**AC servo motor, 400 W, 60 mm flange**

**Who needs it**
- Our customer makes servo drives and sells drive-and-motor sets to builders of belt axes and indexing tables.
- These loads are heavy and springy, and small motors with light rotors hunt on them.

**Performance**
- 1.3 N m continuous at 3000 rpm, 3.8 N m peak, 5000 rpm top speed
- Drive: three-phase, 200 V; 2.6 A continuous, 7.8 A peak (rms)
- Rotor inertia at least 0.55 kg cm²; cogging under 0.03 N m
- Position feedback: 10,000 counts a turn, 5 V, serial pair
- Shaft load 245 N across the middle of the shaft end and 98 N along it, for 20,000 h at 3000 rpm
- No holding brake

**Must fit**
- Flange 60 mm square; pilot 50 h7, 3 mm high; four 4.5 mm holes on a 70 mm circle
- Shaft 14 h6, 30 mm long, with 5 mm key and M5 end thread
- Two short leads with 4.14 mm pitch plugs: four ways for power and earth, six for feedback

**Size and mass**
- At most 135 mm behind the mounting face
- At most 48 mm from shaft axis to the highest point, leads aside
- At most 1.6 kg

**Environment**
- 40 °C air, bolted to a metal plate; winding within class B (130 °C)
- Coolant splash and dust: IP65, except at the shaft's passage and the plugs
- Fitters lift motors by their leads: each must hold a 50 N pull

**Cost and making**
- 100,000 a year; factory cost at most €65
- Made by a small-motor factory. Its tool room builds moulds and dies that open in one straight line, without moving sides. Only one cell is staffed for fine setting work.

# The design

**What the numbers demand**

1. **Load cases.** 245 N acts 15 mm before the mounting face. With bearing centres 8.5 and 94.3 mm behind that face, the front bearing carries 245 × 109.3 / 85.8 = 312 N and the rear one 67 N. The shaft's weakest loaded section is the keyway's inner end. Taken as an 11 mm round, it sees 2450 / 131 = 19 MPa in bending and 3800 / 261 = 15 MPa in torsion at peak torque. Tripled for the notch, they combine to 97 MPa, against a fatigue strength near 250 MPa for C45.

**Torque from 2.6 A without cogging**

2. **Ten magnets, twelve teeth.** Poles and teeth line up 60 times a turn in small steps, so cogging stays low. The stator is 55 mm outside, 31 mm in the bore and 42 mm long. The rotor is 30 mm across, which leaves a 0.5 mm gap. Each phase has four coils of 51 turns in series. With 1.0 T in the gap, the torque is 1.5 × 204 × 0.933 × 1.0 × 0.031 × 0.042 × 3.68 A = 1.37 N m.

3. **Separate poles, not a closed ring.** In a one-piece stator, wire must enter through slot openings of about 2 mm, and the winding nozzle needs room that copper could fill. Twelve single poles are wound from outside, then closed on a half-round tongue and groove. Each lined half of a slot takes 53 turns of 0.56 mm wire, so 51 fit. One pole die serves all twelve. It half-shears pegs that hold 84 layers together, and pierces the first layer so that stacks part.

4. **Insulation.** Glass-filled PBT formers cap each pole, and 0.2 mm polyester film folds shut round each coil side. Coil ends are soldered, by pins, to a ring-shaped board that makes the series and star connections.

**Inertia within 135 mm**

5. **A steel ring behind the stator.** The plain rotor has about 0.30 kg cm². A ring slim enough to pass the stator bore, 30 mm across, would need 42 mm of length to reach 0.55. Only about 27 mm is free at the length limit. A ring 45 mm across adds 0.36 in 11.5 mm. The price is that the wound frame must go over the rotor from the shaft's tip, and the front bearing after it.

**A body that is light, stiff and tight**

6. **Extruded aluminium frame.** A steel frame of this shape would add about 75 cm³ × 5.15 g = 390 g and break the mass limit. A die-cast one needs draft: 1° over 88 mm takes 1.5 mm from a wall that is only 2.25 mm beside the spigots. The extrusion has none. It is bored and shrunk on the stator with 0.09 mm of interference, of which 0.09 − 55 × 80 × 0.000011 = 0.04 mm remains 80 K warmer.

7. **Die-cast brackets.** At this volume A380 castings put ribs, bosses and flange in one shot. Their fitting faces are then turned.

8. **Seals.** Each spigot has a 1 mm O-ring in 0.8 mm of room. Gaskets under cover and power cap are squeezed from 1 to 0.8 mm and from 2 to 1.6 mm. The cap's screw holes are blind.

**Bearings that keep the encoder's gap**

9. **Rear bearing fixed, front floating.** Frame and shaft grow apart by 85.8 × 80 × 0.000011 = 0.08 mm, too much to spend from a 0.3 mm disc gap. A retainer plate and a circlip therefore fix the rear 6000, and the growth goes to the front 6202, which a wave washer preloads with 60 N. The rear one sets the life: 0.56 × 67 + 1.6 × 158 = 290 N, and (4620 / 290)³ × 10⁶ / 180,000 = 22,500 h.

**Feedback at the cost target**

10. **Encoder built on the motor's shaft.** A complete bought encoder brings its own bearings, housing and coupling, and the €65 has no room for them. I put a 2500-line glass disc on an aluminium hub, with lamp and receiver on either side; four edges a line give 10,000 counts. A shim sets the gap. The disc is centred while the shaft turns in its own bearings, so the hub's play doesn't count. All this setting is done in the one fine-work cell. 100,000 motors in 2000 hours leave it 72 s each; whether that is enough must be timed.

**Leads that survive being lifted by**

11. **Low outlets.** Sockets on the body would stand higher than a lead lying along the frame. The power lead's axis is 4.5 mm above the flat. The encoder lead leaves the cover through a sloping seat.

12. **Crimped ferrules.** Friction in a rubber bush alone is a poor anchor on an oily jacket. A brass ferrule on each lead is shut in: one in a cage under the power cap, one in a pocket under the lead clamp.

13. **Phases joined last.** Leads fixed to the stator would hang in the way of the hot frame. Three solder tabs stand under a window in the frame instead, and the cores are soldered from outside. The earth core is screwed to the frame.

**Making**
- Frame: sawn, bored, milled, drilled, tapped, anodised with the earth lug's seat masked.
- Brackets: cast, turned, drilled; the rear one also tapped.
- Pole and rotor layers: M400-50A steel, stamped and interlocked.
- Balance rings, retainer, tabs: stamped. Inertia ring: turned and broached. Hub: turned and milled. Shaft: turned, milled and ground on its seats.
- Formers, guard, encoder holder, cover, clamp, cap: moulded with straight-opening tools. The cover's ferrule pocket, lead hole and clamp pilot holes lie askew to the draw, so they are machined.
- Gaskets and film: die-cut. Lead bushes: moulded nitrile. Both circuit boards: etched FR4.
- Bought: bearings, magnets, wire, keys, disc, mask, lamp, receiver, plugs, ferrules, terminal pins, wave washer, circlip, shim, earth lug, tapes, sleeves, screws, O-rings, labels.

**Assembly and service**
1. Wind the poles, close them in a chuck, solder the board, fit guard and tape, varnish, and shrink on the frame.
2. Build the rotor: core, magnets, glass banding, inertia ring, then the rear bracket with its bearing.
3. Stand the shaft's rear end on an anvil; it projects 4 mm beyond the bracket. Lower the wound frame over the rotor and press on the front bearing by its inner ring. The force runs down the shaft, not through the rear balls.
4. Fit wave washer and front bracket, and screw both brackets down.
5. Fit and set the encoder, plug in its lead, and close the cover.
6. Solder the power lead, earth it, and close clamp and cap.

Cap, clamp and cover come off for lead repair. Front bearing and frame must come off before the rotor can be reached, so bearing changes are factory work.

**Check against the brief**
- 1.3 N m at 3000 rpm: 1.37 calculated, less 12 W / 314 = 0.04 in iron and bearings. The assumed 1.0 T needs a field calculation, also at peak; to be tested.
- 3.8 N m peak: about 3.9 estimated with saturation, a thin margin; to be tested.
- 5000 rpm: about 173 V between lines estimated, under 200 V but close. The drop across resistance and inductance comes on top and must be worked out; to be tested.
- Cogging: under 0.01 N m estimated; to be tested.
- Inertia: met, about 0.66 kg cm² against 0.55.
- 10,000 counts: met, 4 × 2500. 5 V serial pair: not shown; the board's regulator, controller and line driver aren't in the model yet and must be chosen.
- Shaft loads for 20,000 h: 22,500 h of fatigue life calculated at the rear bearing, the worst place, a thin margin, gone if the wave washer exceeds 67 N, so its force needs a tolerance. The sealed bearings' grease may give out sooner near 100 °C, so a grade for that heat must be specified; to be tested.
- No brake: met; the shaft turns freely without power.
- Flange, shaft and plugs: met at 60 square, 50 × 3 and 4.5 on 70; 14 × 30, 5 mm key and M5; 4.14 pitch. Limits h7 and h6 must go on the drawings.
- Length: met, 119.8 of 135 mm over the cover's screw heads.
- Height: met, 42.8 of 48 mm at the power cap.
- Mass: met, 1.4 of 1.6 kg.
- Class B at 40 °C: winding near 110 °C estimated on a plate that sheds 1 W/K, which the customer must confirm; to be tested. There is no temperature sensor, so the drive must limit overload.
- IP65 and the 50 N pull: to be tested. The shaft has no oil seal, as the brief allows, so coolant must not stand on it.
- €65: not costed; parts and labour must be priced before release. The encoder without its own bearings, the cast brackets and the single pole die serve it.

design.py (build123d, millimetres) builds the pieces and their assembly, and ends with product, the parts list, where each made piece names the folder of its shop programs. Its other words: bodies: what moves as one, the first standing still; joins: how the copies of a body hold; joints: a tree, each at 0 in the pose drawn; cables: drawn only; order: each copy with the way it comes from, and how far; show: about six seconds of the product at work; stands: false if it is held, hung or bolted down; mounted: what a wall, door or bench holds; carries: the load of its use; yearly: how many are made in a year; spec: the ratings, loads, sizes and flows of such a product; drives: what moves each axis; tools: tool points with their payload. Part 1 of 3:

FILE: design.py
"""AC servo motor, 400 W, 200 V, 60 mm flange, high-inertia rotor, with optical encoder.

The motor's own frame has z along the shaft, from the mounting face toward the rear, and y toward the lead outlets.
"""

import math
from functools import cache

from build123d import *


ON_BASE = (Align.CENTER, Align.CENTER, Align.MIN)
FROM_CORNER = (Align.MIN, Align.MIN)


def polar(r, degrees):
    return r * math.cos(math.radians(degrees)), r * math.sin(math.radians(degrees))


def lean(height, degrees):
    return height * math.tan(math.radians(degrees))


# ---------------------------------------------------------------- sizes

# Body
SIDE = 60
FLAT = 40  # between the corner recesses, which give a key its way to the mounting screws
RECESS_R = 6.5
EDGE_R = 1.5
LENGTH = 118.5  # mounting face to the crown of the cover
FLANGE_T = 6.5
FRAME_L = 88
REAR_T = 4.5
FRAME_END = FLANGE_T + FRAME_L
COVER_Z = FRAME_END + REAR_T
LEAD_IN = 0.5

# Mounting face: the usual 60 mm servo flange, pilot 50 h7, four 4.5 holes on a 70 circle
PILOT_D, PILOT_H = 50, 3
MOUNT_PCD, MOUNT_HOLE = 70, 4.5
EAR_R, EAR_CHAMFER_FROM = 5, 39.4
MOUNT_HOLES = [polar(MOUNT_PCD / 2, 45 + 90 * k) for k in range(4)]

# Each flat has the bracket screws at one edge and a cover screw at the other
SCREW_OUT, SCREW_ALONG = 26, 17
BRACKET_SCREWS = [(SCREW_OUT, SCREW_ALONG), (-SCREW_ALONG, SCREW_OUT), (-SCREW_OUT, -SCREW_ALONG), (SCREW_ALONG, -SCREW_OUT)]
COVER_SCREWS = [(y, x) for x, y in BRACKET_SCREWS]
HEAD_ROOM_R = 3.4
FRONT_POCKET_DEPTH = 3.6  # the screw heads stay 0.4 under the mounting face
M3_CLEAR = 3.4
BRACKET_SCREW_L, SPRING_WASHER = 10, (6.2, 0.8)
FRAME_TAP_DEPTH, FRAME_DRILL_DEPTH = 7.5, 10
TIP_HOLE_D, TIP_HOLE_DEPTH = 3, 3  # room for the cover screws' tips

# Die castings
FACE_STOCK, ROUND_STOCK = 0.25, 0.4
OUTER_DRAFT, INNER_DRAFT = 1.5, 3
CAST_FILLET, ROOT_FILLET = 1, 0.6
RIB_T = 2.4
SPIGOT_D, SPIGOT_L, SPIGOT_PLAY = 55.5, 4, 0.03
SPIGOT_INNER_R = 24.7
O_RING_CORD, O_GROOVE_D, O_GROOVE_W, O_GROOVE_FROM = 1, 53.9, 1.4, 1.1

# Bearings 6202 and 6000: bore, inner ring's shoulder, outside, width
FRONT_BEARING = (15, 21.4, 35, 11)
REAR_BEARING = (10, 15.1, 26, 8)
FRONT_BEARING_Z = 3
FRONT_BEARING_END = FRONT_BEARING_Z + FRONT_BEARING[3]
FRONT_BOSS_END = FRONT_BEARING_END - 1  # keeps 2.5 from the coil heads
BEARING_PROUD = 0.2  # of its bracket, so that the retainer clamps the outer ring
REAR_BEARING_Z = FRAME_END - SPIGOT_L - BEARING_PROUD
REAR_BEARING_END = REAR_BEARING_Z + REAR_BEARING[3]
BEARING_PRESS = 0.004  # k5 seats, which leave the bearings their radial play
BOSS_WALL = 3.2
WAVE_OD, WAVE_ID, WAVE_T, WAVE_H = 34.6, 29, 0.4, 1.7  # 3 high when free, 60 N as fitted
FRONT_FLOOR_Z = FRONT_BEARING_Z - WAVE_H
NOSE_RECESS_D, NOSE_RECESS_DEPTH, SHAFT_HOLE_D = 42, 1.5, 15
FRONT_WEB_Z = 2.5
REAR_PILOT_D, REAR_PILOT_H, REAR_HOLE_D, REAR_WEB_T = 49, 2, 21, 3
ENCODER_Z = COVER_Z + REAR_PILOT_H
RETAINER_T, RETAINER_D, RETAINER_EAR_R, RETAINER_SCREW_R, RETAINER_SCREW_L = 3, 31, 5.4, 17, 8
RETAINER_TAP_DEPTH, RETAINER_DRILL_DEPTH = 6, 7.5
RETAINER_SCREWS = [(0, RETAINER_SCREW_R), (0, -RETAINER_SCREW_R)]
COUNTERSINK_D = 6.72

# Stator: twelve poles, each an interlocked stack with one coil
SLOTS = 12
SLOT_PITCH = 360 / SLOTS
POLE_ANGLES = [SLOT_PITCH * (k + 0.5) for k in range(SLOTS)]
STATOR_D, STATOR_BORE, STATOR_SHRINK = 55, 31, 0.09  # half of the shrink is left with the frame at 100 C
STACK_Z, STACK_L, LAMINATION_T = 22, 42, 0.5
STACK_END = STACK_Z + STACK_L
LAYERS = round(STACK_L / LAMINATION_T)
TOOTH_W, SHOE_W, SHOE_BACK, YOKE_FACE = 4.2, 6, 16.3, 24.4
TONGUE_AT, TONGUE_R, TONGUE_PLAY = 26.4, 0.5, 0.03
INTERLOCK_D, INTERLOCK_H, INTERLOCK_PRESS = 1.2, 0.25, 0.02
POLE_INTERLOCKS = [(18.5, 0), (23, 0)]
PEG_AT, PEG_D, PEG_L = 25.7, 1.5, 2
MOULDED_PLAY = 0.2  # across a moulded peg or spigot
FRAME_BORE = 54  # as extruded; the stack stops against it

# Winding and its insulation. Bare live metal and enamelled wire keep 2.5 from frame, core and rotor, or have film between
# The closed liner has room for 53 turns of 0.56 grade 2 wire, 0.63 over its enamel; 51 are wound, in layers of 12, 11, 12, 9 and 7
TURNS, WIRE_D, WIRE_OD, COIL_BUILD = 51, 0.56, 0.63, 3.4
LINER_T, LINER_BEND_R, LINER_GAP, LINER_LAP = 0.2, 0.2, 0.03, 2.7
LINER_WEB_OVER, LINER_OVER = 2.5, 5.5  # beyond each end of the stack: the web, and the legs with their flaps
SADDLE_R = 0.7
SADDLE_H = LINER_WEB_OVER + SADDLE_R
INNER_CHEEK, OUTER_CHEEK, OUTER_CHEEK_R = (0.9, 7.6, 5.4), (10, 6.8), 26.8  # thick, wide and high; wide and high
PIN_AT, PIN_APART, PIN_D, PIN_L, PIN_SUNK, PIN_PRESS, PIN_HOLE = 25.5, 4.4, 0.8, 7, 3, 0.05, 1.1
PIN_PLACES = [(PIN_AT, -PIN_APART / 2), (PIN_AT, PIN_APART / 2)]
WRAP_NOTCH_W, WRAP_Z, WRAP_PLAY = 2.4, 5.2, 0.04
LINK_BOARD_Z, LINK_BOARD_T, LINK_BOARD_OD, LINK_BOARD_ID = STACK_END + OUTER_CHEEK[1], 1.6, 54.6, 32
LINK_BOARD_END = LINK_BOARD_Z + LINK_BOARD_T

# Three solder tabs stand on the connection board, their eyes under the frame's window, in a well of the guard
PHASE_AT, PHASE_HOLE = 25.3, 1.3
PHASE_ANGLES = {"U": (60, 77), "V": (90, 90), "W": (120, 103)}  # of the pad, and of the eye
PHASE_PADS, PHASE_EYES = ({phase: polar(PHASE_AT, angles[k]) for phase, angles in PHASE_ANGLES.items()} for k in (0, 1))
TAB_T, TAB_W, TAB_H, TAB_LEG_W, TAB_LEG_L, TAB_EYE_D = 0.5, 1.8, 9, 1, 2.6, 3
GUARD_L, GUARD_WALL, GUARD_DRAFT = 17.8, 0.9, 0.7
WELL_FLOOR_R, WELL_ARC, WELL_FROM = 24.5, 68, 1.2
WELL_MOUTH_W, WELL_MOUTH_FROM = 16.6, 5.1
TAPE_W, TAPE_T, TAPE_PLAY, TAPE_Z = 9, 0.2, 0.06, STACK_END + 2.5

SHAFT_D, SHAFT_OUT = 14, 30
KEY_W, KEYWAY_W, KEYWAY_DEPTH, KEYWAY_L, KEY_L = 5, 4.97, 3, 25, 22.5  # P9, which grips the key
END_THREAD, END_TAP_DEPTH, END_DRILL_DEPTH, END_CENTRE_D = 5, 10, 14, 6
ROTOR_TURN = -45

# Rotor: ten surface magnets, which meet the twelve slots out of step and so hardly cog, and a ring that brings the inertia to 0.66 kg cm2
COLLAR_D, CORE_BORE, CORE_PRESS, NECK_D, SHOULDER_D, STUB_D = 19, 16, 0.04, 15.6, 13, 8
POLES, CORE_D, CORE_RIB_R = 10, 23, 0.5
CORE_INTERLOCKS = [polar((CORE_BORE + CORE_D) / 4, 360 / 5 * k) for k in range(5)]
MAGNET_T, MAGNET_ARC, MAGNET_CHAMFER, MAGNET_ROUND, ROTOR_D = 3.25, 33, 0.5, 0.4, 30
MAGNET_INNER_R, MAGNET_OUTER_R = CORE_D / 2 + 0.05, CORE_D / 2 + 0.05 + MAGNET_T
BALANCE_T = 1.5
CORE_FROM, CORE_TO = STACK_Z - BALANCE_T, STACK_END + BALANCE_T
MAGNET_ANGLES = [360 / POLES * k for k in range(POLES)]
RING_Z, RING_L, RING_D, RING_BORE, RING_PRESS, RING_CHAMFER = 75, 11.5, 45, 14, 0.025, 0.3
RING_KEY_L, RING_KEYWAY_TO = 10, 9.3
CLIP_GROOVE_D, CLIP_GROOVE_W, CLIP_T = 9.6, 1.1, 1
STUB_Z, SHAFT_END, STUB_PLAY = 101, 105, 0.02
STUB_TAP_DEPTH, STUB_DRILL_DEPTH, STUB_CENTRE_D = 6.5, 9, 4

# Encoder, 2500 lines
HUB_Z, HUB_END, HUB_D, HUB_NECK_D, HUB_CHAMFER = 101.5, 112.8, 14, 7.8, 0.3
HUB_FLATS, HUB_FLATS_L, HUB_SCREW_L = 6, 1.8, 12
HUB_GROOVE_R, HUB_GROOVE_W, HUB_GROOVE_DEPTH = 5.5, 1.5, 0.3
DISC_D, DISC_BORE, DISC_T, DISC_GAP = 32, 8, 1, 0.3
SHIM_ID, SHIM_OD, SHIM_T = 3, 6, 0.5  # DIN 988, chosen from 0.1 to 1 at assembly to set the disc's gap
TRACK_R, TRACK_ANGLE = 13.5, 225
MASK_SIDE, MASK_T, RECEIVER_SIDE, RECEIVER_T = 4.4, 0.4, 5, 0.9
BOARD_Z, BOARD_T, BOARD_D, BOARD_FLAT, BOARD_CENTRE_HOLE = 110, 1.2, 47, 20.5, 9
BOARD_HOLE, HOLDER_HOLE = 2.5, 2.2  # the board shifts 0.25 each way on its screws and pegs, to bring the mask over the tracks
DISC_Z, HUB_FLOOR_Z = BOARD_Z - RECEIVER_T - MASK_T - DISC_GAP - DISC_T, SHAFT_END + SHIM_T
HOLDER_H, HOLDER_WALL, HOLDER_RING_R, HOLDER_BOSS_D, HOLDER_SPIGOT_L = BOARD_Z - ENCODER_Z, 1.5, 17.3, 4.8, 1.5
BOARD_SCREW_R, BOARD_TAP_DEPTH, BOARD_DRILL_DEPTH = 20.5, 6.6, 8.2
BOARD_SCREWS = [(BOARD_SCREW_R, 0), (-BOARD_SCREW_R, 0)]
BOARD_PEG_D, BOARD_PEG_HOLE, BOARD_PEGS = 1.1, 1.6, [polar(HOLDER_RING_R + HOLDER_WALL / 2, a) for a in (45, 315)]
CLOCK_PIN, CLOCK_PIN_D, CLOCK_HOLE_D, CLOCK_HOLE_DEPTH = polar(14.5, 135), 1.4, 1.6, 2
EMITTER_D, EMITTER_FLANGE_D, EMITTER_SEAT_Z, EMITTER_LEAD_R, EMITTER_PITCH, EMITTER_HOLE = 4.7, 5.4, 1.8, 20.8, 2.54, 0.8
EMITTER_SEAT_H, CHANNEL_H = 5, 1.2
SOCKET_MOUTH, SOCKET_W, SOCKET_L, SOCKET_H, SOCKET_PITCH = 17, 9.5, 4.05, 4.25, 1.25  # JST GH, five ways
BOARD_PLUG_OUT, SOCKET_WIRE_H = 2.8, 1.5

# Cover, and the sloping seat of the encoder lead on its outlet
WALL, DRAFT = 2, 1
COVER_H = LENGTH - COVER_Z
CROWN_H, CROWN_R, CROWN_FLAT_R = 0.8, 27, 16.5
SHOULDER_H = COVER_H - CROWN_H
COVER_ROUND, COVER_HOLE, NOTCH_H = 0.8, 2.8, 4
GASKET_OD, GASKET_TAB_Y, GASKET_T, GASKET_ROOM = 57.8, 29.3, 1, 0.8
OUTLET_W, OUTLET_REAR_Y, OUTLET_SLOPE, OUTLET_ROUND = 23, 35, 28, 0.6
RIDGE_Y, RIDGE_Z = 38.8, 112.8
SEAT_UP = 9.6  # from the lead to the ridge
SEAT_DOWN = (RIDGE_Z - COVER_Z) / math.cos(math.radians(OUTLET_SLOPE)) - SEAT_UP
SEAT_FOOT_Y = RIDGE_Y - lean(RIDGE_Z - COVER_Z, OUTLET_SLOPE)
SEAT_LAND = 2.2
CLAMP_W, CLAMP_H, CLAMP_STOP_W, CLAMP_SCREW_X, CLAMP_HOLE = 22.6, 4, 1, 8.2, 2.4
CLAMP_NOSE, CLAMP_ROUND, CLAMP_SINK_D, CLAMP_SINK, CLAMP_SCREW_L = (9, 2.7), 0.4, 4.4, 1, 8
CLAMP_PILOT_D, CLAMP_PILOT_DEPTH = 1.7, 6
LEAD_HOLE_D, LEAD_HOLE_DEPTH, JACKET_DEPTH = 6.5, 10, 6.5
FERRULE_AF, FERRULE_ROUND, FERRULE_BITE, FERRULE_PLAY, ENCODER_FERRULE_L, POWER_FERRULE_L = 8.2, 1, 0.3, 0.1, 4, 5  # crimped on each lead's jacket
BUSH_FOOT_D, BUSH_TOP_D, BUSH_SQUEEZE = 8.8, 8, 0.25
COS_SLOPE, SIN_SLOPE = polar(1, OUTLET_SLOPE)
SEAT = Plane((0, RIDGE_Y - SEAT_UP * SIN_SLOPE, RIDGE_Z - SEAT_UP * COS_SLOPE), x_dir=(1, 0, 0), z_dir=(0, COS_SLOPE, -SIN_SLOPE))
COVER_SEAT = Plane(SEAT.origin - Vector(0, 0, COVER_Z), x_dir=SEAT.x_dir, z_dir=SEAT.z_dir)

# Power cap; its own frame stands on the top flat between its screws, with y toward the shaft end
CAP_Z, CAP_SCREW_X = 75, 13.5
CAP = Plane((0, SIDE / 2, CAP_Z), x_dir=(1, 0, 0), z_dir=(0, 1, 0))
CAP_SCREWS = [(CAP_SCREW_X, 0), (-CAP_SCREW_X, 0)]
CAP_W, CAP_FRONT, CAP_RIDGE, CAP_REAR = 37.4, 13.3, -10.7, -19.2
CAP_BASE, CAP_EAVE, CAP_TOP = 1.6, 5.8, 12.8
CAP_SIDE_LEAN, CAP_FRONT_LEAN, CAP_REAR_LEAN = 17, 5, 3
CAP_NOTCH_R, CAP_NOTCH_FLOOR, CAP_PAD_D = 3, 7, 4.4
CAP_TAP_DEPTH, CAP_DRILL_DEPTH = 3.7, 4.4
CAP_GASKET_T, CAP_GASKET_W, CAP_GASKET_REAR, CAP_GASKET_WEB = 2, 37.6, -21.5, 3.1
POWER_LEAD_H, POWER_BUSH_R, POWER_BUSH_SQUEEZE, BUSH_FLANGE_L, BUSH_L = 4.5, 5.2, 0.45, 1.6, 4.2
BUSH_Y = CAP_FRONT - lean(CAP_TOP - WALL - CAP_BASE, CAP_FRONT_LEAN) - WALL - BUSH_FLANGE_L
CAGE_WALL, CAGE_W = 1.5, 9.6  # round the power lead's ferrule
CAGE_Y = BUSH_Y - 2 * FERRULE_PLAY - CAGE_WALL - POWER_FERRULE_L / 2
WINDOW_Z, WINDOW_W, WINDOW_L, WINDOW_R = 80.5, 20.6, 10, 3
EARTH_X, EARTH_Z, EARTH_SCREW_L, LUG_T, LUG_BARREL_D = -12, 88, 6, 0.75, 3.3

# Leads and their plugs (Mini Universal Mate-N-Lok, 4.14 pitch)
POWER_LEAD_D, POWER_CORE_D, ENCODER_LEAD_D, ENCODER_CORE_D = 6.5, 1.6, 6.2, 0.8
PLUG_PITCH, PLUG_L, PLUG_BODY_L, PLUG_RIM, PLUG_H = 4.14, 23.7, 13.2, 1, 9.8
PIN_FROM = 4.5

LABEL_T = 0.1
CAUTION_LABEL, CAUTION_Z = (33, 13), 54
RATING_LABEL, RATING_Y, RATING_H = (17.5, 24), 1, 9
WARNING_LABEL, WARNING_Y = (36, 14), -2.5


# ---------------------------------------------------------------- shared sketches


@cache
def body_outline():
    """The square with recessed corners that frame, rear bracket and cover share."""
    with BuildSketch() as outline:
        Rectangle(SIDE, SIDE)
        with GridLocations(FLAT + SIDE / 2, FLAT + SIDE / 2, 2, 2):
            RectangleRounded(SIDE / 2, SIDE / 2, RECESS_R, mode=Mode.SUBTRACT)
        fillet([v for v in outline.vertices() if max(abs(v.X), abs(v.Y)) > SIDE / 2 - 0.01], EDGE_R)
    return outline.sketch


def drafted_body(height, angle):
    with BuildPart() as body:
        extrude(body_outline(), amount=height)
        draft([side for side in body.faces() if abs(side.normal_at().Z) < 0.5], Plane.XY, angle)
    return body.part


def turned(points):
    """A half section in the XZ plane from (radius, z) corners; a third number rounds that corner."""
    with BuildSketch() as half:
        Polygon(*[p[:2] for p in points], align=None)
        for r, z, radius in (p for p in points if len(p) > 2):
            fillet(half.vertices().sort_by_distance((r, z, 0))[0], radius)
    return Plane.XZ * half.sketch


def spigot_profile(face, way):
    """Corners of a bracket's spigot with its O-ring groove, from the joint face to its end."""
    r, root = (SPIGOT_D - SPIGOT_PLAY) / 2, O_GROOVE_D / 2
    near, far = O_GROOVE_FROM, O_GROOVE_FROM + O_GROOVE_W
    corners = [(r, 0), (r, near), (root, near), (root, far), (r, far), (r, SPIGOT_L - LEAD_IN), (r - LEAD_IN, SPIGOT_L)]
    return [(radius, face + way * z) for radius, z in corners]


def rib_pockets(inner_r, rib_widths):
    """The pockets between a bracket's bearing boss and its spigot, parted by evenly spaced ribs."""
    with BuildSketch() as pockets:
        Circle(SPIGOT_INNER_R)
        Circle(inner_r, mode=Mode.SUBTRACT)
        for k, width in enumerate(rib_widths):
            Rectangle(SIDE, width, rotation=180 * k / len(rib_widths), mode=Mode.SUBTRACT)
        fillet(pockets.vertices(), 1.4)
    return pockets.sketch


# ---------------------------------------------------------------- housing


@cache
def front_casting():
    """The front bracket as it leaves the die; the parting lies in the flange's rear face."""
    parting, spigot_end, boss_end = FLANGE_T + FACE_STOCK, FLANGE_T + SPIGOT_L, FRONT_BOSS_END
    seat_r, nose = FRONT_BEARING[2] / 2 - ROUND_STOCK, -PILOT_H - FACE_STOCK
    boss_r, recess = FRONT_BEARING[2] / 2 + BOSS_WALL, NOSE_RECESS_DEPTH - PILOT_H
    pilot_r, spigot_r, hole_r = PILOT_D / 2 + ROUND_STOCK, SPIGOT_D / 2 + ROUND_STOCK, SHAFT_HOLE_D / 2 - ROUND_STOCK
    with BuildPart() as casting:
        with BuildSketch(Plane.XY.offset(parting)):
            RectangleRounded(SIDE, SIDE, EAR_R)
        extrude(amount=-(FLANGE_T + 2 * FACE_STOCK), taper=OUTER_DRAFT)
        Cylinder(pilot_r - 1, 2 * SIDE, mode=Mode.SUBTRACT)
        revolve(turned([
            (hole_r, recess), (NOSE_RECESS_D / 2 - 1, recess, CAST_FILLET), (NOSE_RECESS_D / 2, nose), (pilot_r, nose),
            (pilot_r + 0.2, -FACE_STOCK, ROOT_FILLET), (spigot_r + 1, -FACE_STOCK), (spigot_r + 1, parting), (spigot_r + 0.2, parting, ROOT_FILLET),
            (spigot_r, spigot_end + FACE_STOCK), (boss_r - 0.2, spigot_end + FACE_STOCK),
            (boss_r - 0.4, boss_end + FACE_STOCK), (seat_r, boss_end + FACE_STOCK), (seat_r - 0.55, FRONT_FLOOR_Z + FACE_STOCK, 0.8),
            (hole_r - 0.3, FRONT_FLOOR_Z + FACE_STOCK)]), Axis.Z)
        # eight pockets between ribs
        pockets = Plane.XY.offset(spigot_end + FACE_STOCK) * rib_pockets(boss_r, [RIB_T] * 4)
        extrude(pockets, amount=FRONT_WEB_Z - spigot_end - FACE_STOCK, taper=INNER_DRAFT, mode=Mode.SUBTRACT)
        fillet(casting.edges().filter_by_position(Axis.Z, FRONT_WEB_Z - 0.01, FRONT_WEB_Z + 0.01), 0.8)
        # screw pockets, open to the side
        with BuildSketch(Plane.XY.offset(-FACE_STOCK)):
            with PolarLocations(0, 4):
                with Locations((SCREW_OUT + HEAD_ROOM_R, SCREW_ALONG)):
                    SlotCenterToCenter(2 * HEAD_ROOM_R, 2 * HEAD_ROOM_R + 0.4)
        extrude(amount=FRONT_POCKET_DEPTH + FACE_STOCK, taper=INNER_DRAFT, mode=Mode.SUBTRACT)
    return casting.part


def make_front_bracket():
    seat_r, spigot_end, boss_r = FRONT_BEARING[2] / 2, FLANGE_T + SPIGOT_L, FRONT_BEARING[2] / 2 + BOSS_WALL - 0.6
    with BuildPart() as bracket:
        add(front_casting())
        # turned all over its fitting faces
        revolve(turned([
            (SHAFT_HOLE_D / 2, -PILOT_H), (PILOT_D / 2 - LEAD_IN, -PILOT_H), (PILOT_D / 2, LEAD_IN - PILOT_H), (PILOT_D / 2, 0),
            (EAR_CHAMFER_FROM, 0), (EAR_CHAMFER_FROM + FLANGE_T, FLANGE_T),
            *spigot_profile(FLANGE_T, 1), (boss_r, spigot_end), (boss_r, FRONT_BOSS_END), (seat_r + LEAD_IN, FRONT_BOSS_END),
            (seat_r, FRONT_BOSS_END - LEAD_IN), (seat_r, FRONT_FLOOR_Z), (SHAFT_HOLE_D / 2, FRONT_FLOOR_Z)]), Axis.Z, mode=Mode.INTERSECT)
        with Locations(*MOUNT_HOLES):
            Hole(MOUNT_HOLE / 2)
        with Locations(*BRACKET_SCREWS):
            Hole(M3_CLEAR / 2)
    return bracket.part


# The frame's bores as (radius, z) corners from each end inward
FRONT_BORE = [(SPIGOT_D / 2 + 0.3, FLANGE_T), (SPIGOT_D / 2, FLANGE_T + 0.8), (SPIGOT_D / 2, FLANGE_T + SPIGOT_L + 1), (FRAME_BORE / 2, FLANGE_T + SPIGOT_L + 1)]
REAR_BORE = [(SPIGOT_D / 2 + 0.3, FRAME_END), (SPIGOT_D / 2, FRAME_END - 0.8), (SPIGOT_D / 2, STACK_END + 2), (STATOR_D / 2, STACK_END + 1), (STATOR_D / 2, STACK_Z),
             (FRAME_BORE / 2, STACK_Z)]


def make_frame():
    """Built in the motor's frame: an extrusion, bored for the stator and the two spigots."""
    with BuildPart() as frame:
        extrude(Plane.XY.offset(FLANGE_T) * body_outline(), amount=FRAME_L)
        revolve(turned([(0, FLANGE_T), *FRONT_BORE, *reversed(REAR_BORE), (0, FRAME_END)]), Axis.Z, mode=Mode.SUBTRACT)
        with Locations(*[(x, y, z) for x, y in BRACKET_SCREWS for z in (FLANGE_T, FRAME_END)]):
            Cylinder(3 / 2, 2 * FRAME_TAP_DEPTH, mode=Mode.SUBTRACT)
            Cylinder(2.5 / 2, 2 * FRAME_DRILL_DEPTH, mode=Mode.SUBTRACT)
        with Locations(*[(x, y, FRAME_END) for x, y in COVER_SCREWS]):
            Hole(TIP_HOLE_D / 2, TIP_HOLE_DEPTH)
        # window for the phase wires, and a thread for the earth lug
        with BuildSketch(CAP):
            with Locations((0, CAP_Z - WINDOW_Z)):
                RectangleRounded(WINDOW_W, WINDOW_L, WINDOW_R)
            with Locations((EARTH_X, CAP_Z - EARTH_Z)):
                Circle(3 / 2)
        extrude(amount=-SIDE / 4, mode=Mode.SUBTRACT)
        # blind, so that no water follows the cap's screws in
        with Locations(CAP), Locations(*CAP_SCREWS):
            Hole(2.5 / 2, CAP_TAP_DEPTH)
            Hole(2.05 / 2, CAP_DRILL_DEPTH)
    return frame.part


@cache
def rear_casting():
    """The rear bracket as it leaves the die; z = 0 is its joint face on the frame, and the parting lies there."""
    inner, outer, top = -SPIGOT_L - FACE_STOCK, REAR_T + FACE_STOCK, REAR_T + REAR_PILOT_H + FACE_STOCK
    seat_r, floor = REAR_BEARING[2] / 2 - ROUND_STOCK, REAR_BEARING_END - FRAME_END - FACE_STOCK
    spigot_r, pilot_r, hole_r = SPIGOT_D / 2 + ROUND_STOCK, REAR_PILOT_D / 2 + ROUND_STOCK, REAR_HOLE_D / 2 - ROUND_STOCK
    web = REAR_T + REAR_PILOT_H - REAR_WEB_T - 1
    with BuildPart() as casting:
        add(Pos(0, 0, -FACE_STOCK) * drafted_body(outer + FACE_STOCK, OUTER_DRAFT))
        Cylinder(pilot_r - 1, SIDE, mode=Mode.SUBTRACT)
        revolve(turned([
            (seat_r, inner), (spigot_r, inner), (spigot_r + 0.2, -FACE_STOCK, ROOT_FILLET), (spigot_r + 1, -FACE_STOCK), (spigot_r + 1, outer),
            (pilot_r + 0.2, outer, ROOT_FILLET), (pilot_r, top), (hole_r, top), (hole_r - 0.3, floor), (seat_r - 0.5, floor, 0.8)]), Axis.Z)
        # eight pockets; the wider ribs take the board's and the retainer's screws
        pockets = Plane.XY.offset(inner) * rib_pockets(REAR_BEARING[2] / 2 + BOSS_WALL, [4.4, RIB_T, 6, RIB_T])
        extrude(pockets, amount=web - inner, taper=INNER_DRAFT, mode=Mode.SUBTRACT)
        fillet(casting.edges().filter_by_position(Axis.Z, web - 0.01, web + 0.01), 0.8)
    return casting.part


def make_rear_bracket():
    seat_r, floor, top = REAR_BEARING[2] / 2, REAR_BEARING_END - FRAME_END, REAR_T + REAR_PILOT_H
    pilot_r, hole_r = REAR_PILOT_D / 2, REAR_HOLE_D / 2
    with BuildPart() as bracket:
        add(rear_casting())
        revolve(turned([
            (SIDE, REAR_T), (SIDE, 0), *spigot_profile(0, -1), (seat_r + LEAD_IN, -SPIGOT_L), (seat_r, LEAD_IN - SPIGOT_L), (seat_r, floor), (hole_r, floor),
            (hole_r, top - LEAD_IN), (hole_r + LEAD_IN, top), (pilot_r - LEAD_IN, top), (pilot_r, top - LEAD_IN), (pilot_r, REAR_T)]), Axis.Z, mode=Mode.INTERSECT)
        with Locations(*BRACKET_SCREWS):
            Hole(M3_CLEAR / 2)
        with Locations(*COVER_SCREWS):
            Hole(2.5 / 2)
        # the encoder's and the retainer's holes
        with Locations(*[(x, y, -SPIGOT_L) for x, y in RETAINER_SCREWS]):
            Hole(3 / 2, RETAINER_TAP_DEPTH)
            Hole(2.5 / 2, RETAINER_DRILL_DEPTH)
        with Locations((0, 0, top)):
            with Locations(*BOARD_SCREWS):
                Hole(2 / 2, BOARD_TAP_DEPTH)
                Hole(1.6 / 2, BOARD_DRILL_DEPTH)
            with Locations(CLOCK_PIN):
                Hole(CLOCK_HOLE_D / 2, CLOCK_HOLE_DEPTH)
    return bracket.part


def make_bearing_retainer():
    with BuildPart() as retainer:
        with BuildSketch() as flat:
            Circle(RETAINER_D / 2)
            SlotCenterToCenter(2 * RETAINER_SCREW_R, 2 * RETAINER_EAR_R, rotation=90)
            fillet([v for v in flat.vertices() if abs(math.hypot(v.X, v.Y) - RETAINER_D / 2) < 0.01 and abs(v.X) < RETAINER_EAR_R + 0.01], 2)
            Circle(REAR_HOLE_D / 2, mode=Mode.SUBTRACT)
        extrude(amount=RETAINER_T)
        with Locations(*[(x, y, RETAINER_T) for x, y in RETAINER_SCREWS]):
            CounterSinkHole(M3_CLEAR / 2, COUNTERSINK_D / 2, counter_sink_angle=90)
    return retainer.part


# ---------------------------------------------------------------- stator


def lamination(outline, interlocks, pierced):
    """Half-sheared pegs press into the pits of the layer before. The first layer of a stack is pierced instead, and so parts it from the last stack."""
    with BuildPart() as layer:
        extrude(outline, amount=LAMINATION_T)
        with Locations(*[(x, y, LAMINATION_T) for x, y in interlocks]):
            Hole(INTERLOCK_D / 2, LAMINATION_T if pierced else INTERLOCK_H)
        if not pierced:
            with Locations(*[(x, y, -INTERLOCK_H) for x, y in interlocks]):
                Cylinder((INTERLOCK_D + INTERLOCK_PRESS) / 2, INTERLOCK_H, align=ON_BASE)
    return layer.part


def pole_outline():
    """One pole, its tooth along +x. A half-round tongue on one side lies in the next pole's groove."""
    half, far = SLOT_PITCH / 2, STATOR_D
    with BuildSketch() as outline:
        with Locations((YOKE_FACE, 0)):
            Rectangle(far, far, align=(Align.MIN, Align.CENTER))
        Rectangle(YOKE_FACE, TOOTH_W, align=(Align.MIN, Align.CENTER))
        Rectangle(SHOE_BACK, SHOE_W, align=(Align.MIN, Align.CENTER))
        Polygon((0, 0), polar(far, -half), polar(far, half), align=None, mode=Mode.INTERSECT)
        Circle((STATOR_D + STATOR_SHRINK) / 2, mode=Mode.INTERSECT)
        Circle(STATOR_BORE / 2, mode=Mode.SUBTRACT)
        with Locations(polar(TONGUE_AT, half)):
            Circle(TONGUE_R - TONGUE_PLAY)
        with Locations(polar(TONGUE_AT, -half)):
            Circle(TONGUE_R, mode=Mode.SUBTRACT)
        with Locations((PEG_AT, 0)):
            Circle(PEG_D / 2, mode=Mode.SUBTRACT)
    return outline.sketch


def make_stator_lamination():
    return lamination(pole_outline(), POLE_INTERLOCKS, pierced=False)


def make_stator_end_lamination():
    return lamination(pole_outline(), POLE_INTERLOCKS, pierced=True)


def slot_side(x, films):
    """A point at x that lies so many thicknesses of film short of the slot's centre line."""
    return x, lean(x, SLOT_PITCH / 2) - (LINER_GAP + films * LINER_T) / math.cos(math.radians(SLOT_PITCH / 2))


def liner_corners():
    """The film's middle line: long flap, inner leg, web on the tooth, outer leg, and the short flap that lies under the long one."""
    inner, outer, web = SHOE_BACK + LINER_T / 2, YOKE_FACE - LINER_T / 2, (TOOTH_W + LINER_T) / 2
    return [slot_side(outer, 0.5), slot_side(inner, 0.5), (inner, web), (outer, web), slot_side(outer, 1.6), slot_side(outer - LINER_LAP, 1.6)]


def make_slot_liner():
    """Creased film, folded shut round one side of the coil; z runs along the stack from its middle. At both ends the web is notched for the end turns."""
    with BuildPart() as liner:
        with BuildSketch():
            with BuildLine():
                FilletPolyline(*liner_corners(), radius=LINER_BEND_R + LINER_T / 2)
            trace(line_width=LINER_T)
        extrude(amount=STACK_L / 2 + LINER_OVER, both=True)
        with Locations(*[(0, TOOTH_W / 2, end * (STACK_L / 2 + LINER_OVER)) for end in (-1, 1)]):
            Box(STATOR_D, 2 * (LINER_T + LINER_BEND_R), 2 * (LINER_OVER - LINER_WEB_OVER), mode=Mode.SUBTRACT)
    return liner.part


def make_front_former():
    """An end cap on a pole: a saddle between two cheeks, located by a peg in the stack."""
    with BuildPart() as former:
        with BuildSketch():
            with Locations((SHOE_BACK, 0)):
                Rectangle(*INNER_CHEEK[:2], align=(Align.MAX, Align.CENTER))
        extrude(amount=INNER_CHEEK[2], taper=DRAFT / 2)
        with BuildSketch():
            with Locations((YOKE_FACE, 0)):
                Rectangle(SIDE, OUTER_CHEEK[0], align=(Align.MIN, Align.CENTER))
            Circle(OUTER_CHEEK_R, mode=Mode.INTERSECT)
        extrude(amount=OUTER_CHEEK[1], taper=DRAFT / 2)
        with BuildSketch(Plane.YZ.offset(SHOE_BACK - 0.5)) as saddle:
            Rectangle(TOOTH_W, SADDLE_H, align=(Align.CENTER, Align.MIN))
            fillet(saddle.vertices().group_by(Axis.Y)[-1], SADDLE_R)
        extrude(amount=YOKE_FACE - SHOE_BACK + 1)
        with Locations((PEG_AT, 0, -PEG_L)):
            Cylinder((PEG_D - MOULDED_PLAY) / 2, PEG_L, align=ON_BASE)
        chamfer(former.edges().sort_by(Axis.Z)[0], 0.3)
    return former.part


def make_rear_former():
    """Its outer cheek bears the connection board, and holds a terminal pin in each of two notches."""
    with BuildPart() as former:
        add(make_front_former())
        with Locations(*[(x, y, WRAP_Z) for x, y in PIN_PLACES]):
            Box(2 * WRAP_NOTCH_W, WRAP_NOTCH_W, OUTER_CHEEK[1], align=ON_BASE, mode=Mode.SUBTRACT)
            Hole((PIN_D - PIN_PRESS) / 2, PIN_SUNK)
    return former.part


def make_terminal_pin():
    with BuildPart() as pin:
        Cylinder(PIN_D / 2, PIN_L, align=ON_BASE)
        chamfer(pin.edges().filter_by(GeomType.CIRCLE), 0.25)
    return pin.part


def make_coil():
    """The winding's envelope round a tooth along +x. The winder wraps each end twice round its terminal pin."""
    inner, outer, half_w = SHOE_BACK + LINER_T, YOKE_FACE - LINER_T, TOOTH_W / 2 + LINER_T
    lap, middle, top = outer - LINER_LAP, STACK_L / 2, STACK_L + SADDLE_H
    with BuildPart() as coil:
        with BuildLine():
            FilletPolyline((inner, half_w, middle), (inner, half_w, top), (inner, -half_w, top), (inner, -half_w, middle), radius=SADDLE_R)
        with BuildSketch(Plane.XY.offset(middle)) as section:
            Polygon((inner, half_w), (outer, half_w), slot_side(outer, 2.1), slot_side(lap, 2.1), slot_side(lap - 0.8, 1), slot_side(inner, 1), align=None)
            Rectangle(STATOR_D, 2 * (half_w + COIL_BUILD), mode=Mode.INTERSECT)
            fillet(section.vertices().group_by(Axis.X)[0] + section.vertices().group_by(Axis.X)[-1], WIRE_OD / 2)
        sweep()
        mirror(about=Plane.XY.offset(middle))
        with Locations(*[(x, y, STACK_L + WRAP_Z) for x, y in PIN_PLACES]):
            Cylinder(PIN_D / 2 + WIRE_OD, 2 * WIRE_OD, align=ON_BASE)
            with Locations((-PIN_D, 0, WIRE_OD)):
                Cylinder(WIRE_D / 2, PIN_AT - outer, rotation=(0, -90, 0), align=ON_BASE)
            Cylinder((PIN_D + WRAP_PLAY) / 2, 2 * WIRE_OD, align=ON_BASE, mode=Mode.SUBTRACT)
    return coil.part


def make_connection_board():
    with BuildPart() as board:
        with BuildSketch():
            Circle(LINK_BOARD_OD / 2)
            Circle(LINK_BOARD_ID / 2, mode=Mode.SUBTRACT)
            with PolarLocations(0, SLOTS, POLE_ANGLES[0]), Locations(*PIN_PLACES):
                Circle(PIN_HOLE / 2, mode=Mode.SUBTRACT)
            with Locations(*PHASE_PADS.values()):
                Circle(PHASE_HOLE / 2, mode=Mode.SUBTRACT)
        extrude(amount=LINK_BOARD_T)
    return board.part


def solder_tab(reach):
    """Its shoulders stand on the board at y = 0, and its eye lies so far along x from its leg."""
    with BuildPart() as tab:
        with BuildSketch() as flat:
            Rectangle(TAB_LEG_W, TAB_LEG_L, align=(Align.CENTER, Align.MAX))
            chamfer(flat.vertices().group_by(Axis.Y)[0], 0.25)
            Rectangle(TAB_W, TAB_H, align=(Align.CENTER, Align.MIN))
            if reach:
                with Locations((reach / 2, TAB_H)):
                    SlotCenterToCenter(reach, TAB_W)
            with Locations((reach, TAB_H)):
                Circle(TAB_EYE_D / 2)
                Circle(PHASE_HOLE / 2, mode=Mode.SUBTRACT)
        extrude(amount=TAB_T)
    return tab.part


def make_centre_tab():
    return solder_tab(0)


def make_side_tab():
    return solder_tab(math.dist(PHASE_PADS["U"], PHASE_EYES["U"]))


def well_outline(wall):
    """The guard's well round the solder tabs, with a wall so thick; it runs on into the guard's tube."""
    with BuildSketch() as well:
        Circle((LINK_BOARD_OD - GUARD_WALL) / 2)
        Circle(WELL_FLOOR_R - wall, mode=Mode.SUBTRACT)
        with Locations((0, -wall / math.sin(math.radians(WELL_ARC / 2)))):
            Polygon((0, 0), polar(SIDE, 90 - WELL_ARC / 2), polar(SIDE, 90 + WELL_ARC / 2), align=None, mode=Mode.INTERSECT)
    return well.sketch


def well_mouth():
    with BuildPart() as mouth:
        with BuildSketch(Plane.XZ.offset(-WELL_FLOOR_R - 0.1)):
            with Locations((0, GUARD_L)):
                Trapezoid(WELL_MOUTH_W, GUARD_L - WELL_MOUTH_FROM, 90 - DRAFT, rotation=180, align=(Align.CENTER, Align.MIN))
        extrude(amount=-SIDE / 4)
    return mouth.part


def make_terminal_guard():
    """A tube from the connection board to the rear bracket. Its well stands between the phase cores and the inertia ring, and opens only toward the frame's window."""
    r, taper, depth = LINK_BOARD_OD / 2, lean(GUARD_L, GUARD_DRAFT), GUARD_L - WELL_FROM
    with BuildPart() as guard:
        extrude(Plane.XY.offset(GUARD_L) * well_outline(GUARD_WALL + taper), amount=-depth, taper=GUARD_DRAFT)
        extrude(Plane.XY.offset(WELL_FROM) * well_outline(0), amount=depth, taper=GUARD_DRAFT, mode=Mode.SUBTRACT)
        revolve(turned([(r - GUARD_WALL, 0), (r, 0), (r + taper, GUARD_L), (r - GUARD_WALL - taper, GUARD_L)]), Axis.Z)
        add(well_mouth(), mode=Mode.SUBTRACT)
    return guard.part


def make_insulating_tape():
    """Three turns round terminal pins, board and guard, where they face the frame."""
    with BuildPart() as tape:
        Cylinder((LINK_BOARD_OD + TAPE_PLAY) / 2 + TAPE_T, TAPE_W, align=ON_BASE)
        Hole((LINK_BOARD_OD + TAPE_PLAY) / 2)
    return tape.part


# ---------------------------------------------------------------- rotor

# The shaft's steps from the tip rearward: diameter
SHAFT_STEPS = [
    (SHAFT_D, FRONT_BEARING_Z - 1), (FRONT_BEARING[0] + BEARING_PRESS, FRONT_BEARING_END), (COLLAR_D, CORE_FROM), (CORE_BORE + CORE_PRESS, CORE_TO + 1),
    (NECK_D, RING_Z), (RING_BORE + RING_PRESS, RING_Z + RING_L), (SHOULDER_D, REAR_BEARING_Z), (REAR_BEARING[0] + BEARING_PRESS, STUB_Z),
    (STUB_D - STUB_PLAY, SHAFT_END)]
GROUND_STEPS = (0, 1, 5, 7, 8)  # output end, front bearing, inertia ring, rear bearing, encoder hub


def shaft_profile(stock=0):
    """(radius, z) corners from the tip rearward, with that much stock on the ground steps. Each step has a lead-in where it drops to a thinner one."""
    diameters = [0, *(d + 2 * stock * (k in GROUND_STEPS) for k, (d, _) in enumerate(SHAFT_STEPS)), 0]
    corners, start = [], -SHAFT_OUT
    for k, (_, end) in enumerate(SHAFT_STEPS):
        before, d, after = diameters[k:k + 3]
        front, rear = (rise if rise < 0.65 else 0.3 + stock * (k in GROUND_STEPS) for rise in ((d - before) / 2, (d - after) / 2))
        corners += [(d / 2 - front, start), (d / 2, start + front)] if front > 0 else [(d / 2, start)]
        corners += [(d / 2, end - rear), (d / 2 - rear, end)] if rear > 0 else [(d / 2, end)]
        start = end
    return [p for p, q in zip(corners, [None, *corners]) if q is None or math.dist(p, q) > 0.001]


def make_shaft():
    """Built in the motor's frame, with both keyways toward +x."""
    with BuildPart() as shaft:
        revolve(turned([(0, -SHAFT_OUT), *shaft_profile(), (0, SHAFT_END)]), Axis.Z)
        with BuildSketch(Plane.XY.offset(REAR_BEARING_END)):
            Circle(REAR_BEARING[0])
            Circle(CLIP_GROOVE_D / 2, mode=Mode.SUBTRACT)
        extrude(amount=CLIP_GROOVE_W, mode=Mode.SUBTRACT)
        with BuildSketch(Plane.YZ.offset(SHAFT_D / 2 - KEYWAY_DEPTH)):
            with Locations((0, -SHAFT_OUT)):
                SlotOverall(2 * KEYWAY_L, KEYWAY_W, rotation=90)
            with Locations((0, RING_Z + RING_L / 2)):
                SlotOverall(RING_KEY_L, KEYWAY_W, rotation=90)
        extrude(amount=SHAFT_D, mode=Mode.SUBTRACT)
        with Locations(Pos(0, 0, -SHAFT_OUT) * Rot(180, 0, 0)):
            Hole(END_THREAD / 2, END_TAP_DEPTH)
            CounterSinkHole(4.2 / 2, END_CENTRE_D / 2, END_DRILL_DEPTH, counter_sink_angle=60)
        with Locations((0, 0, SHAFT_END)):
            Hole(3 / 2, STUB_TAP_DEPTH)
            CounterSinkHole(2.5 / 2, STUB_CENTRE_D / 2, STUB_DRILL_DEPTH, counter_sink_angle=60)
    return shaft.part


def parallel_key(length, square_end=False):
    """DIN 6885, form A, or form C with one square end; underside on z = 0, length along x."""
    with BuildPart() as key:
        with BuildSketch():
            SlotOverall(length, KEY_W)
            if square_end:
                Rectangle(length / 2, KEY_W, align=(Align.MAX, Align.CENTER))
        extrude(amount=KEY_W)
        chamfer(key.faces().sort_by(Axis.Z)[0].edges() + key.faces().sort_by(Axis.Z)[-1].edges(), 0.25)
    return key.part


def make_output_key():
    return parallel_key(KEY_L, square_end=True)


def make_ring_key():
    return parallel_key(RING_KEY_L)


def core_outline():
    with BuildSketch() as outline:
        Circle(CORE_D / 2)
        with PolarLocations(CORE_D / 2, POLES, 180 / POLES):
            Circle(CORE_RIB_R)  # ribs that space the magnets
        Circle(CORE_BORE / 2, mode=Mode.SUBTRACT)
    return outline.sketch


def make_rotor_lamination():
    return lamination(core_outline(), CORE_INTERLOCKS, pierced=False)


def make_rotor_end_lamination():
    return lamination(core_outline(), CORE_INTERLOCKS, pierced=True)


def make_magnet():
    with BuildPart() as magnet:
        with BuildSketch() as arc:
            Circle(MAGNET_OUTER_R)
            Circle(MAGNET_INNER_R, mode=Mode.SUBTRACT)
            Polygon((0, 0), polar(CORE_D, -MAGNET_ARC / 2), polar(CORE_D, MAGNET_ARC / 2), align=None, mode=Mode.INTERSECT)
            fillet(arc.vertices().sort_by_distance((0, 0, 0))[-2:], MAGNET_ROUND)
            chamfer(arc.vertices().sort_by_distance((0, 0, 0))[:2], MAGNET_CHAMFER)
        extrude(amount=STACK_L)
    return magnet.part


def make_magnet_wrap():
    with BuildPart() as wrap:
        Cylinder(ROTOR_D / 2, STACK_L, align=ON_BASE)
        Hole(MAGNET_OUTER_R)
    return wrap.part


def make_balance_ring():
    """Non-magnetic, one at each end of the magnets: the rotor's two balancing planes."""
    with BuildPart() as ring:
        Cylinder(MAGNET_OUTER_R, BALANCE_T, align=ON_BASE)
        Hole(CORE_BORE / 2)
    return ring.part


def make_inertia_ring():
    with BuildPart() as ring:
        Cylinder(RING_D / 2, RING_L, align=ON_BASE)
        Hole(RING_BORE / 2)
        chamfer(ring.edges().filter_by(GeomType.CIRCLE), RING_CHAMFER)
        Box(RING_KEYWAY_TO, KEY_W, RING_L, align=(Align.MIN, Align.CENTER, Align.MIN), mode=Mode.SUBTRACT)
    return ring.part


def ball_race(bore, outside):
    """Pitch radius and ball radius of a deep-groove bearing."""
    return (bore + outside) / 4, 0.12 * (outside - bore)


def bearing_inner(bore, shoulder, outside, width):
    pitch_r, ball_r = ball_race(bore, outside)
    with BuildPart() as ring:
        Cylinder(shoulder / 2, width, align=ON_BASE)
        Hole(bore / 2)
        chamfer(ring.edges().filter_by(GeomType.CIRCLE).group_by(SortBy.RADIUS)[0], 0.4)
        with Locations((0, 0, width / 2)):
            Torus(pitch_r, ball_r + 0.03, mode=Mode.SUBTRACT)
    return ring.part


def bearing_outer(bore, shoulder, outside, width):
    """The outer ring with its row of balls and both seals, which stand back from its faces."""
    pitch_r, ball_r = ball_race(bore, outside)
    r, land, lip = outside / 2, 2 * pitch_r - shoulder / 2, shoulder / 2 + 0.25
    half = [(land, 0.7), (lip, 0.7), (lip, 0.3), (land + 0.6, 0.3), (land + 0.6, 0), (r - 0.4, 0), (r, 0.4)]
    with BuildPart() as ring:
        revolve(turned([*half, *[(radius, width - z) for radius, z in reversed(half)]]), Axis.Z)
        with Locations((0, 0, width / 2)):
            Torus(pitch_r, ball_r)
    return ring.part


def make_front_bearing_inner():
    return bearing_inner(*FRONT_BEARING)


def make_front_bearing_outer():
    return bearing_outer(*FRONT_BEARING)


def make_rear_bearing_inner():
    return bearing_inner(*REAR_BEARING)


def make_rear_bearing_outer():
    return bearing_outer(*REAR_BEARING)


def make_wave_washer():
    wave = (WAVE_H - WAVE_T) / 2
    rims = [Edge.make_spline([(*polar(d / 2, a), wave + wave * math.cos(math.radians(3 * a))) for a in range(0, 360, 10)], periodic=True) for d in (WAVE_ID, WAVE_OD)]
    with BuildPart() as washer:
        extrude(Face.make_surface_from_curves(*rims), amount=WAVE_T, dir=(0, 0, 1))
    return washer.part


def make_circlip():
    """DIN 471, 10 x 1."""
    inner, back, lug, lug_w, gap, eye = CLIP_GROOVE_D / 2, 1.8, 3.3, 3, 2.4, 1.5
    across = (gap + lug_w) / 2
    down = math.sqrt((inner + lug - eye) ** 2 - across**2)
    with BuildPart() as clip:
        with BuildSketch() as flat:
            with Locations((0, 0.2 * back)):
                Circle(inner + 0.8 * back)
            with Locations((-across, -0.6 * inner), (across, -0.6 * inner)):
                Rectangle(lug_w, inner + lug, align=(Align.CENTER, Align.MAX))
            Circle(inner + lug, mode=Mode.INTERSECT)
            Circle(inner, mode=Mode.SUBTRACT)
            Rectangle(gap, inner + 2 * lug, align=(Align.CENTER, Align.MAX), mode=Mode.SUBTRACT)
            fillet(flat.vertices(), 0.15 * back)
            with Locations((-across, -down), (across, -down)):
                Circle(eye / 2, mode=Mode.SUBTRACT)
        extrude(amount=CLIP_T)
    return clip.part


def make_o_ring():
    with BuildPart() as ring:
        Torus((SPIGOT_D + O_GROOVE_D) / 4, O_RING_CORD / 2)
    return ring.part

# ---------------------------------------------------------------- encoder


def make_encoder_hub():
    """Bottoms on the shim at the shaft's end. Its neck stands through the board, and has two flats by which it is held while its screw is tightened.
    The ring groove and the two radial vents take the disc's surplus adhesive."""
    seat, floor, end, neck_r, c = DISC_Z - HUB_Z, HUB_FLOOR_Z - HUB_Z, HUB_END - HUB_Z, HUB_NECK_D / 2, HUB_CHAMFER
    with BuildPart() as hub:
        revolve(turned([
            (STUB_D / 2 + c, 0), (HUB_D / 2 - c, 0), (HUB_D / 2, c), (HUB_D / 2, seat), (neck_r, seat), (neck_r, end - c),
            (neck_r - c, end), (M3_CLEAR / 2, end), (M3_CLEAR / 2, floor), (STUB_D / 2, floor), (STUB_D / 2, c)]), Axis.Z)
        with BuildSketch(Plane.XY.offset(end)):
            with PolarLocations(HUB_FLATS / 2, 2, 90):
                Rectangle(HUB_D, HUB_D, align=(Align.MIN, Align.CENTER))
        extrude(amount=-HUB_FLATS_L, mode=Mode.SUBTRACT)
        with BuildSketch(Plane.XY.offset(seat)):
            Circle(HUB_GROOVE_R + HUB_GROOVE_W / 2)
            Circle(HUB_GROOVE_R - HUB_GROOVE_W / 2, mode=Mode.SUBTRACT)
            with PolarLocations(HUB_D / 2, 2):
                SlotOverall(HUB_D - DISC_BORE, HUB_GROOVE_W)
        extrude(amount=-HUB_GROOVE_DEPTH, mode=Mode.SUBTRACT)
    return hub.part


def make_hub_shim():
    with BuildPart() as shim:
        Cylinder(SHIM_OD / 2, SHIM_T, align=ON_BASE)
        Hole(SHIM_ID / 2 + 0.03)
    return shim.part


def make_code_disc():
    with BuildPart() as disc:
        Cylinder(DISC_D / 2, DISC_T, align=ON_BASE)
        Hole(DISC_BORE / 2)
    return disc.part


def emitter_channel():
    with BuildPart() as channel:
        with Locations(Rot(0, 0, TRACK_ANGLE) * Pos(TRACK_R, 0)):
            Box(EMITTER_LEAD_R - TRACK_R, EMITTER_PITCH + 1.2, CHANNEL_H, align=(Align.MIN, Align.CENTER, Align.MIN))
    return channel.part


def make_encoder_holder():
    """Floor, dust ring and emitter seat in one; its spigot and pin locate it in the rear bracket."""
    ring_r, spigot_r, taper = HOLDER_RING_R + HOLDER_WALL, (REAR_HOLE_D - MOULDED_PLAY) / 2, lean(HOLDER_H, DRAFT)
    track = Rot(0, 0, TRACK_ANGLE) * Pos(TRACK_R, 0)
    with BuildPart() as holder:
        revolve(turned([
            (spigot_r - HOLDER_WALL, -HOLDER_SPIGOT_L), (spigot_r - 0.3, -HOLDER_SPIGOT_L), (spigot_r, 0.3 - HOLDER_SPIGOT_L), (spigot_r, 0), (ring_r + taper, 0),
            (ring_r, HOLDER_H), (HOLDER_RING_R, HOLDER_H), (HOLDER_RING_R - taper, HOLDER_WALL, 0.6), (spigot_r - HOLDER_WALL + 0.1, HOLDER_WALL)]), Axis.Z)
        with BuildSketch():
            with Locations(*BOARD_SCREWS):
                Circle(HOLDER_BOSS_D / 2 + taper)
        extrude(amount=HOLDER_H, taper=DRAFT)
        with BuildSketch():
            with Locations(track):
                Circle(4)
                Rectangle(ring_r - TRACK_R - 1.5, 6.4, align=(Align.MIN, Align.CENTER))
        extrude(amount=EMITTER_SEAT_H, taper=DRAFT)
        with Locations(*[(x, y, HOLDER_H) for x, y in BOARD_PEGS]):
            Cylinder(BOARD_PEG_D / 2, 1, align=ON_BASE)
        with Locations((*CLOCK_PIN, -HOLDER_SPIGOT_L)):
            Cylinder(CLOCK_PIN_D / 2, HOLDER_SPIGOT_L, align=ON_BASE)
        with Locations(*BOARD_SCREWS):
            Cone(HOLDER_HOLE / 2 + taper, HOLDER_HOLE / 2, HOLDER_H, align=ON_BASE, mode=Mode.SUBTRACT)
        # the emitter goes in from below, and its leads run out through a channel
        with Locations(track):
            Cylinder((EMITTER_D + MOULDED_PLAY) / 2, EMITTER_SEAT_H, align=ON_BASE, mode=Mode.SUBTRACT)
            Cylinder((EMITTER_FLANGE_D + MOULDED_PLAY) / 2, EMITTER_SEAT_Z, align=ON_BASE, mode=Mode.SUBTRACT)
        add(emitter_channel(), mode=Mode.SUBTRACT)
    return holder.part


def make_emitter():
    """A TO-46 can with a lens; z = 0 is the holder's underside, and the leads are formed up to the board."""
    flange, out, lead_d = EMITTER_SEAT_Z - 0.4, EMITTER_LEAD_R - TRACK_R, 0.45
    with BuildPart() as emitter:
        revolve(turned([
            (0, flange), (EMITTER_FLANGE_D / 2, flange), (EMITTER_FLANGE_D / 2, EMITTER_SEAT_Z), (EMITTER_D / 2, EMITTER_SEAT_Z), (EMITTER_D / 2, 4.6),
            (1.9, 4.6), (1.2, 5.5, 1.5), (0, 5.5)]), Axis.Z)
        for side in (-EMITTER_PITCH / 2, EMITTER_PITCH / 2):
            with BuildLine() as lead:
                FilletPolyline((0, side, flange), (0, side, 0.6), (out, side, 0.6), (out, side, HOLDER_H + BOARD_T + 0.8), radius=0.5)
            with BuildSketch(Plane(lead.line @ 0, z_dir=lead.line % 0)):
                Circle(lead_d / 2)
            sweep()
    return emitter.part


def make_receiver():
    with BuildPart() as receiver:
        Box(RECEIVER_SIDE, RECEIVER_SIDE, RECEIVER_T, align=ON_BASE)
        chamfer(receiver.edges().filter_by(Axis.Z)[0], 0.5)
    return receiver.part


def make_mask():
    with BuildPart() as mask:
        Box(MASK_SIDE, MASK_SIDE, MASK_T, align=ON_BASE)
    return mask.part


def make_encoder_board():
    with BuildPart() as board:
        with BuildSketch():
            Circle(BOARD_D / 2)
            with Locations((0, BOARD_FLAT)):
                Rectangle(BOARD_D, BOARD_D, align=(Align.CENTER, Align.MIN), mode=Mode.SUBTRACT)
            Circle(BOARD_CENTRE_HOLE / 2, mode=Mode.SUBTRACT)
            with Locations(*BOARD_SCREWS):
                Circle(BOARD_HOLE / 2, mode=Mode.SUBTRACT)
            with Locations(*BOARD_PEGS):
                Circle(BOARD_PEG_HOLE / 2, mode=Mode.SUBTRACT)
            with Locations(*[Rot(0, 0, TRACK_ANGLE) * Pos(EMITTER_LEAD_R, side * EMITTER_PITCH / 2) for side in (-1, 1)]):
                Circle(EMITTER_HOLE / 2, mode=Mode.SUBTRACT)
        extrude(amount=BOARD_T)
    return board.part


def make_board_socket():
    """Side-entry header on z = 0, its mouth at y = 0 facing +y, with a bridge for the plug's latch."""
    under_mouth = (Align.CENTER, Align.MAX, Align.MIN)
    with BuildPart() as socket:
        Box(SOCKET_W, SOCKET_L, SOCKET_H, align=under_mouth)
        with Locations((0, 0, 0.5)):
            Box(SOCKET_W - 1.9, SOCKET_L - 0.9, 2.1, align=under_mouth, mode=Mode.SUBTRACT)
            Box(3.4, SOCKET_L - 0.9, 3.2, align=under_mouth, mode=Mode.SUBTRACT)
        with Locations((0, -1, 0.5)):
            Box(3.4, SOCKET_L - 1.9, SOCKET_H, align=under_mouth, mode=Mode.SUBTRACT)
    return socket.part


def make_board_plug():
    """In the socket's frame. The latch on top keys it, and hooks behind the bridge."""
    nose = 1 - SOCKET_L
    with BuildPart() as plug:
        with Locations((0, nose, 0.55)):
            Box(SOCKET_W - 2, BOARD_PLUG_OUT - nose, 2, align=(Align.CENTER, Align.MIN, Align.MIN))
        with BuildSketch(Plane.YZ):
            Polygon((BOARD_PLUG_OUT, 2.5), (BOARD_PLUG_OUT, 3.65), (-1.05, 3.65), (-1.05, 4.05), (-1.4, 4.05), (nose + 0.2, 3.45), (nose + 0.2, 3.2),
                    (BOARD_PLUG_OUT - 0.8, 3.2), (BOARD_PLUG_OUT - 0.8, 2.5), align=None)
        extrude(amount=1.6, both=True)
        with BuildSketch(Plane.XZ.offset(-BOARD_PLUG_OUT)):
            with Locations((0, SOCKET_WIRE_H)):
                with GridLocations(SOCKET_PITCH, 0, 5, 1):
                    Rectangle(0.9, 1.2)
        extrude(amount=3, mode=Mode.SUBTRACT)
    return plug.part


# ---------------------------------------------------------------- covers and seals


def head_notches():
    """Where the cover gives way to the rear bracket's screws."""
    with BuildSketch() as notches:
        with PolarLocations(0, 4):
            with Locations((SCREW_OUT - HEAD_ROOM_R, SCREW_ALONG - HEAD_ROOM_R)):
                RectangleRounded(SIDE / 4, SIDE / 4, HEAD_ROOM_R, align=FROM_CORNER)
    return notches.sketch


@cache
def cover_room():
    """The hollow of the cover, with walls round the screw notches and four ribs that centre it on the bracket."""
    ceiling = SHOULDER_H - WALL
    with BuildPart() as room:
        with BuildSketch() as plan:
            Circle(SIDE / 2 - WALL)
            with Locations(*BRACKET_SCREWS):
                Circle(HEAD_ROOM_R + 1.6, mode=Mode.SUBTRACT)
            fillet(plan.vertices(), 1.5)
        extrude(amount=ceiling, taper=DRAFT)
        fillet(room.edges().group_by(Axis.Z)[-1], ROOT_FILLET)
        with Locations((0, 0, ceiling)):
            Cone(CROWN_R - WALL, CROWN_FLAT_R, CROWN_H, align=ON_BASE)
        with BuildSketch():
            with PolarLocations(REAR_PILOT_D / 2 + 0.1, 4, 65):
                Rectangle(5, 1, align=(Align.MIN, Align.CENTER))
        extrude(amount=ceiling + CROWN_H, taper=-DRAFT / 2, mode=Mode.SUBTRACT)
    return room.part


def gasket_outline(play=0):
    """Round, with a tab under the outlet."""
    with BuildSketch() as outline:
        Circle(GASKET_OD / 2 + play)
        RectangleRounded(OUTLET_W - 1 + 2 * play, GASKET_TAB_Y + play, 1.5 + play, align=(Align.CENTER, Align.MIN))
    return outline.sketch
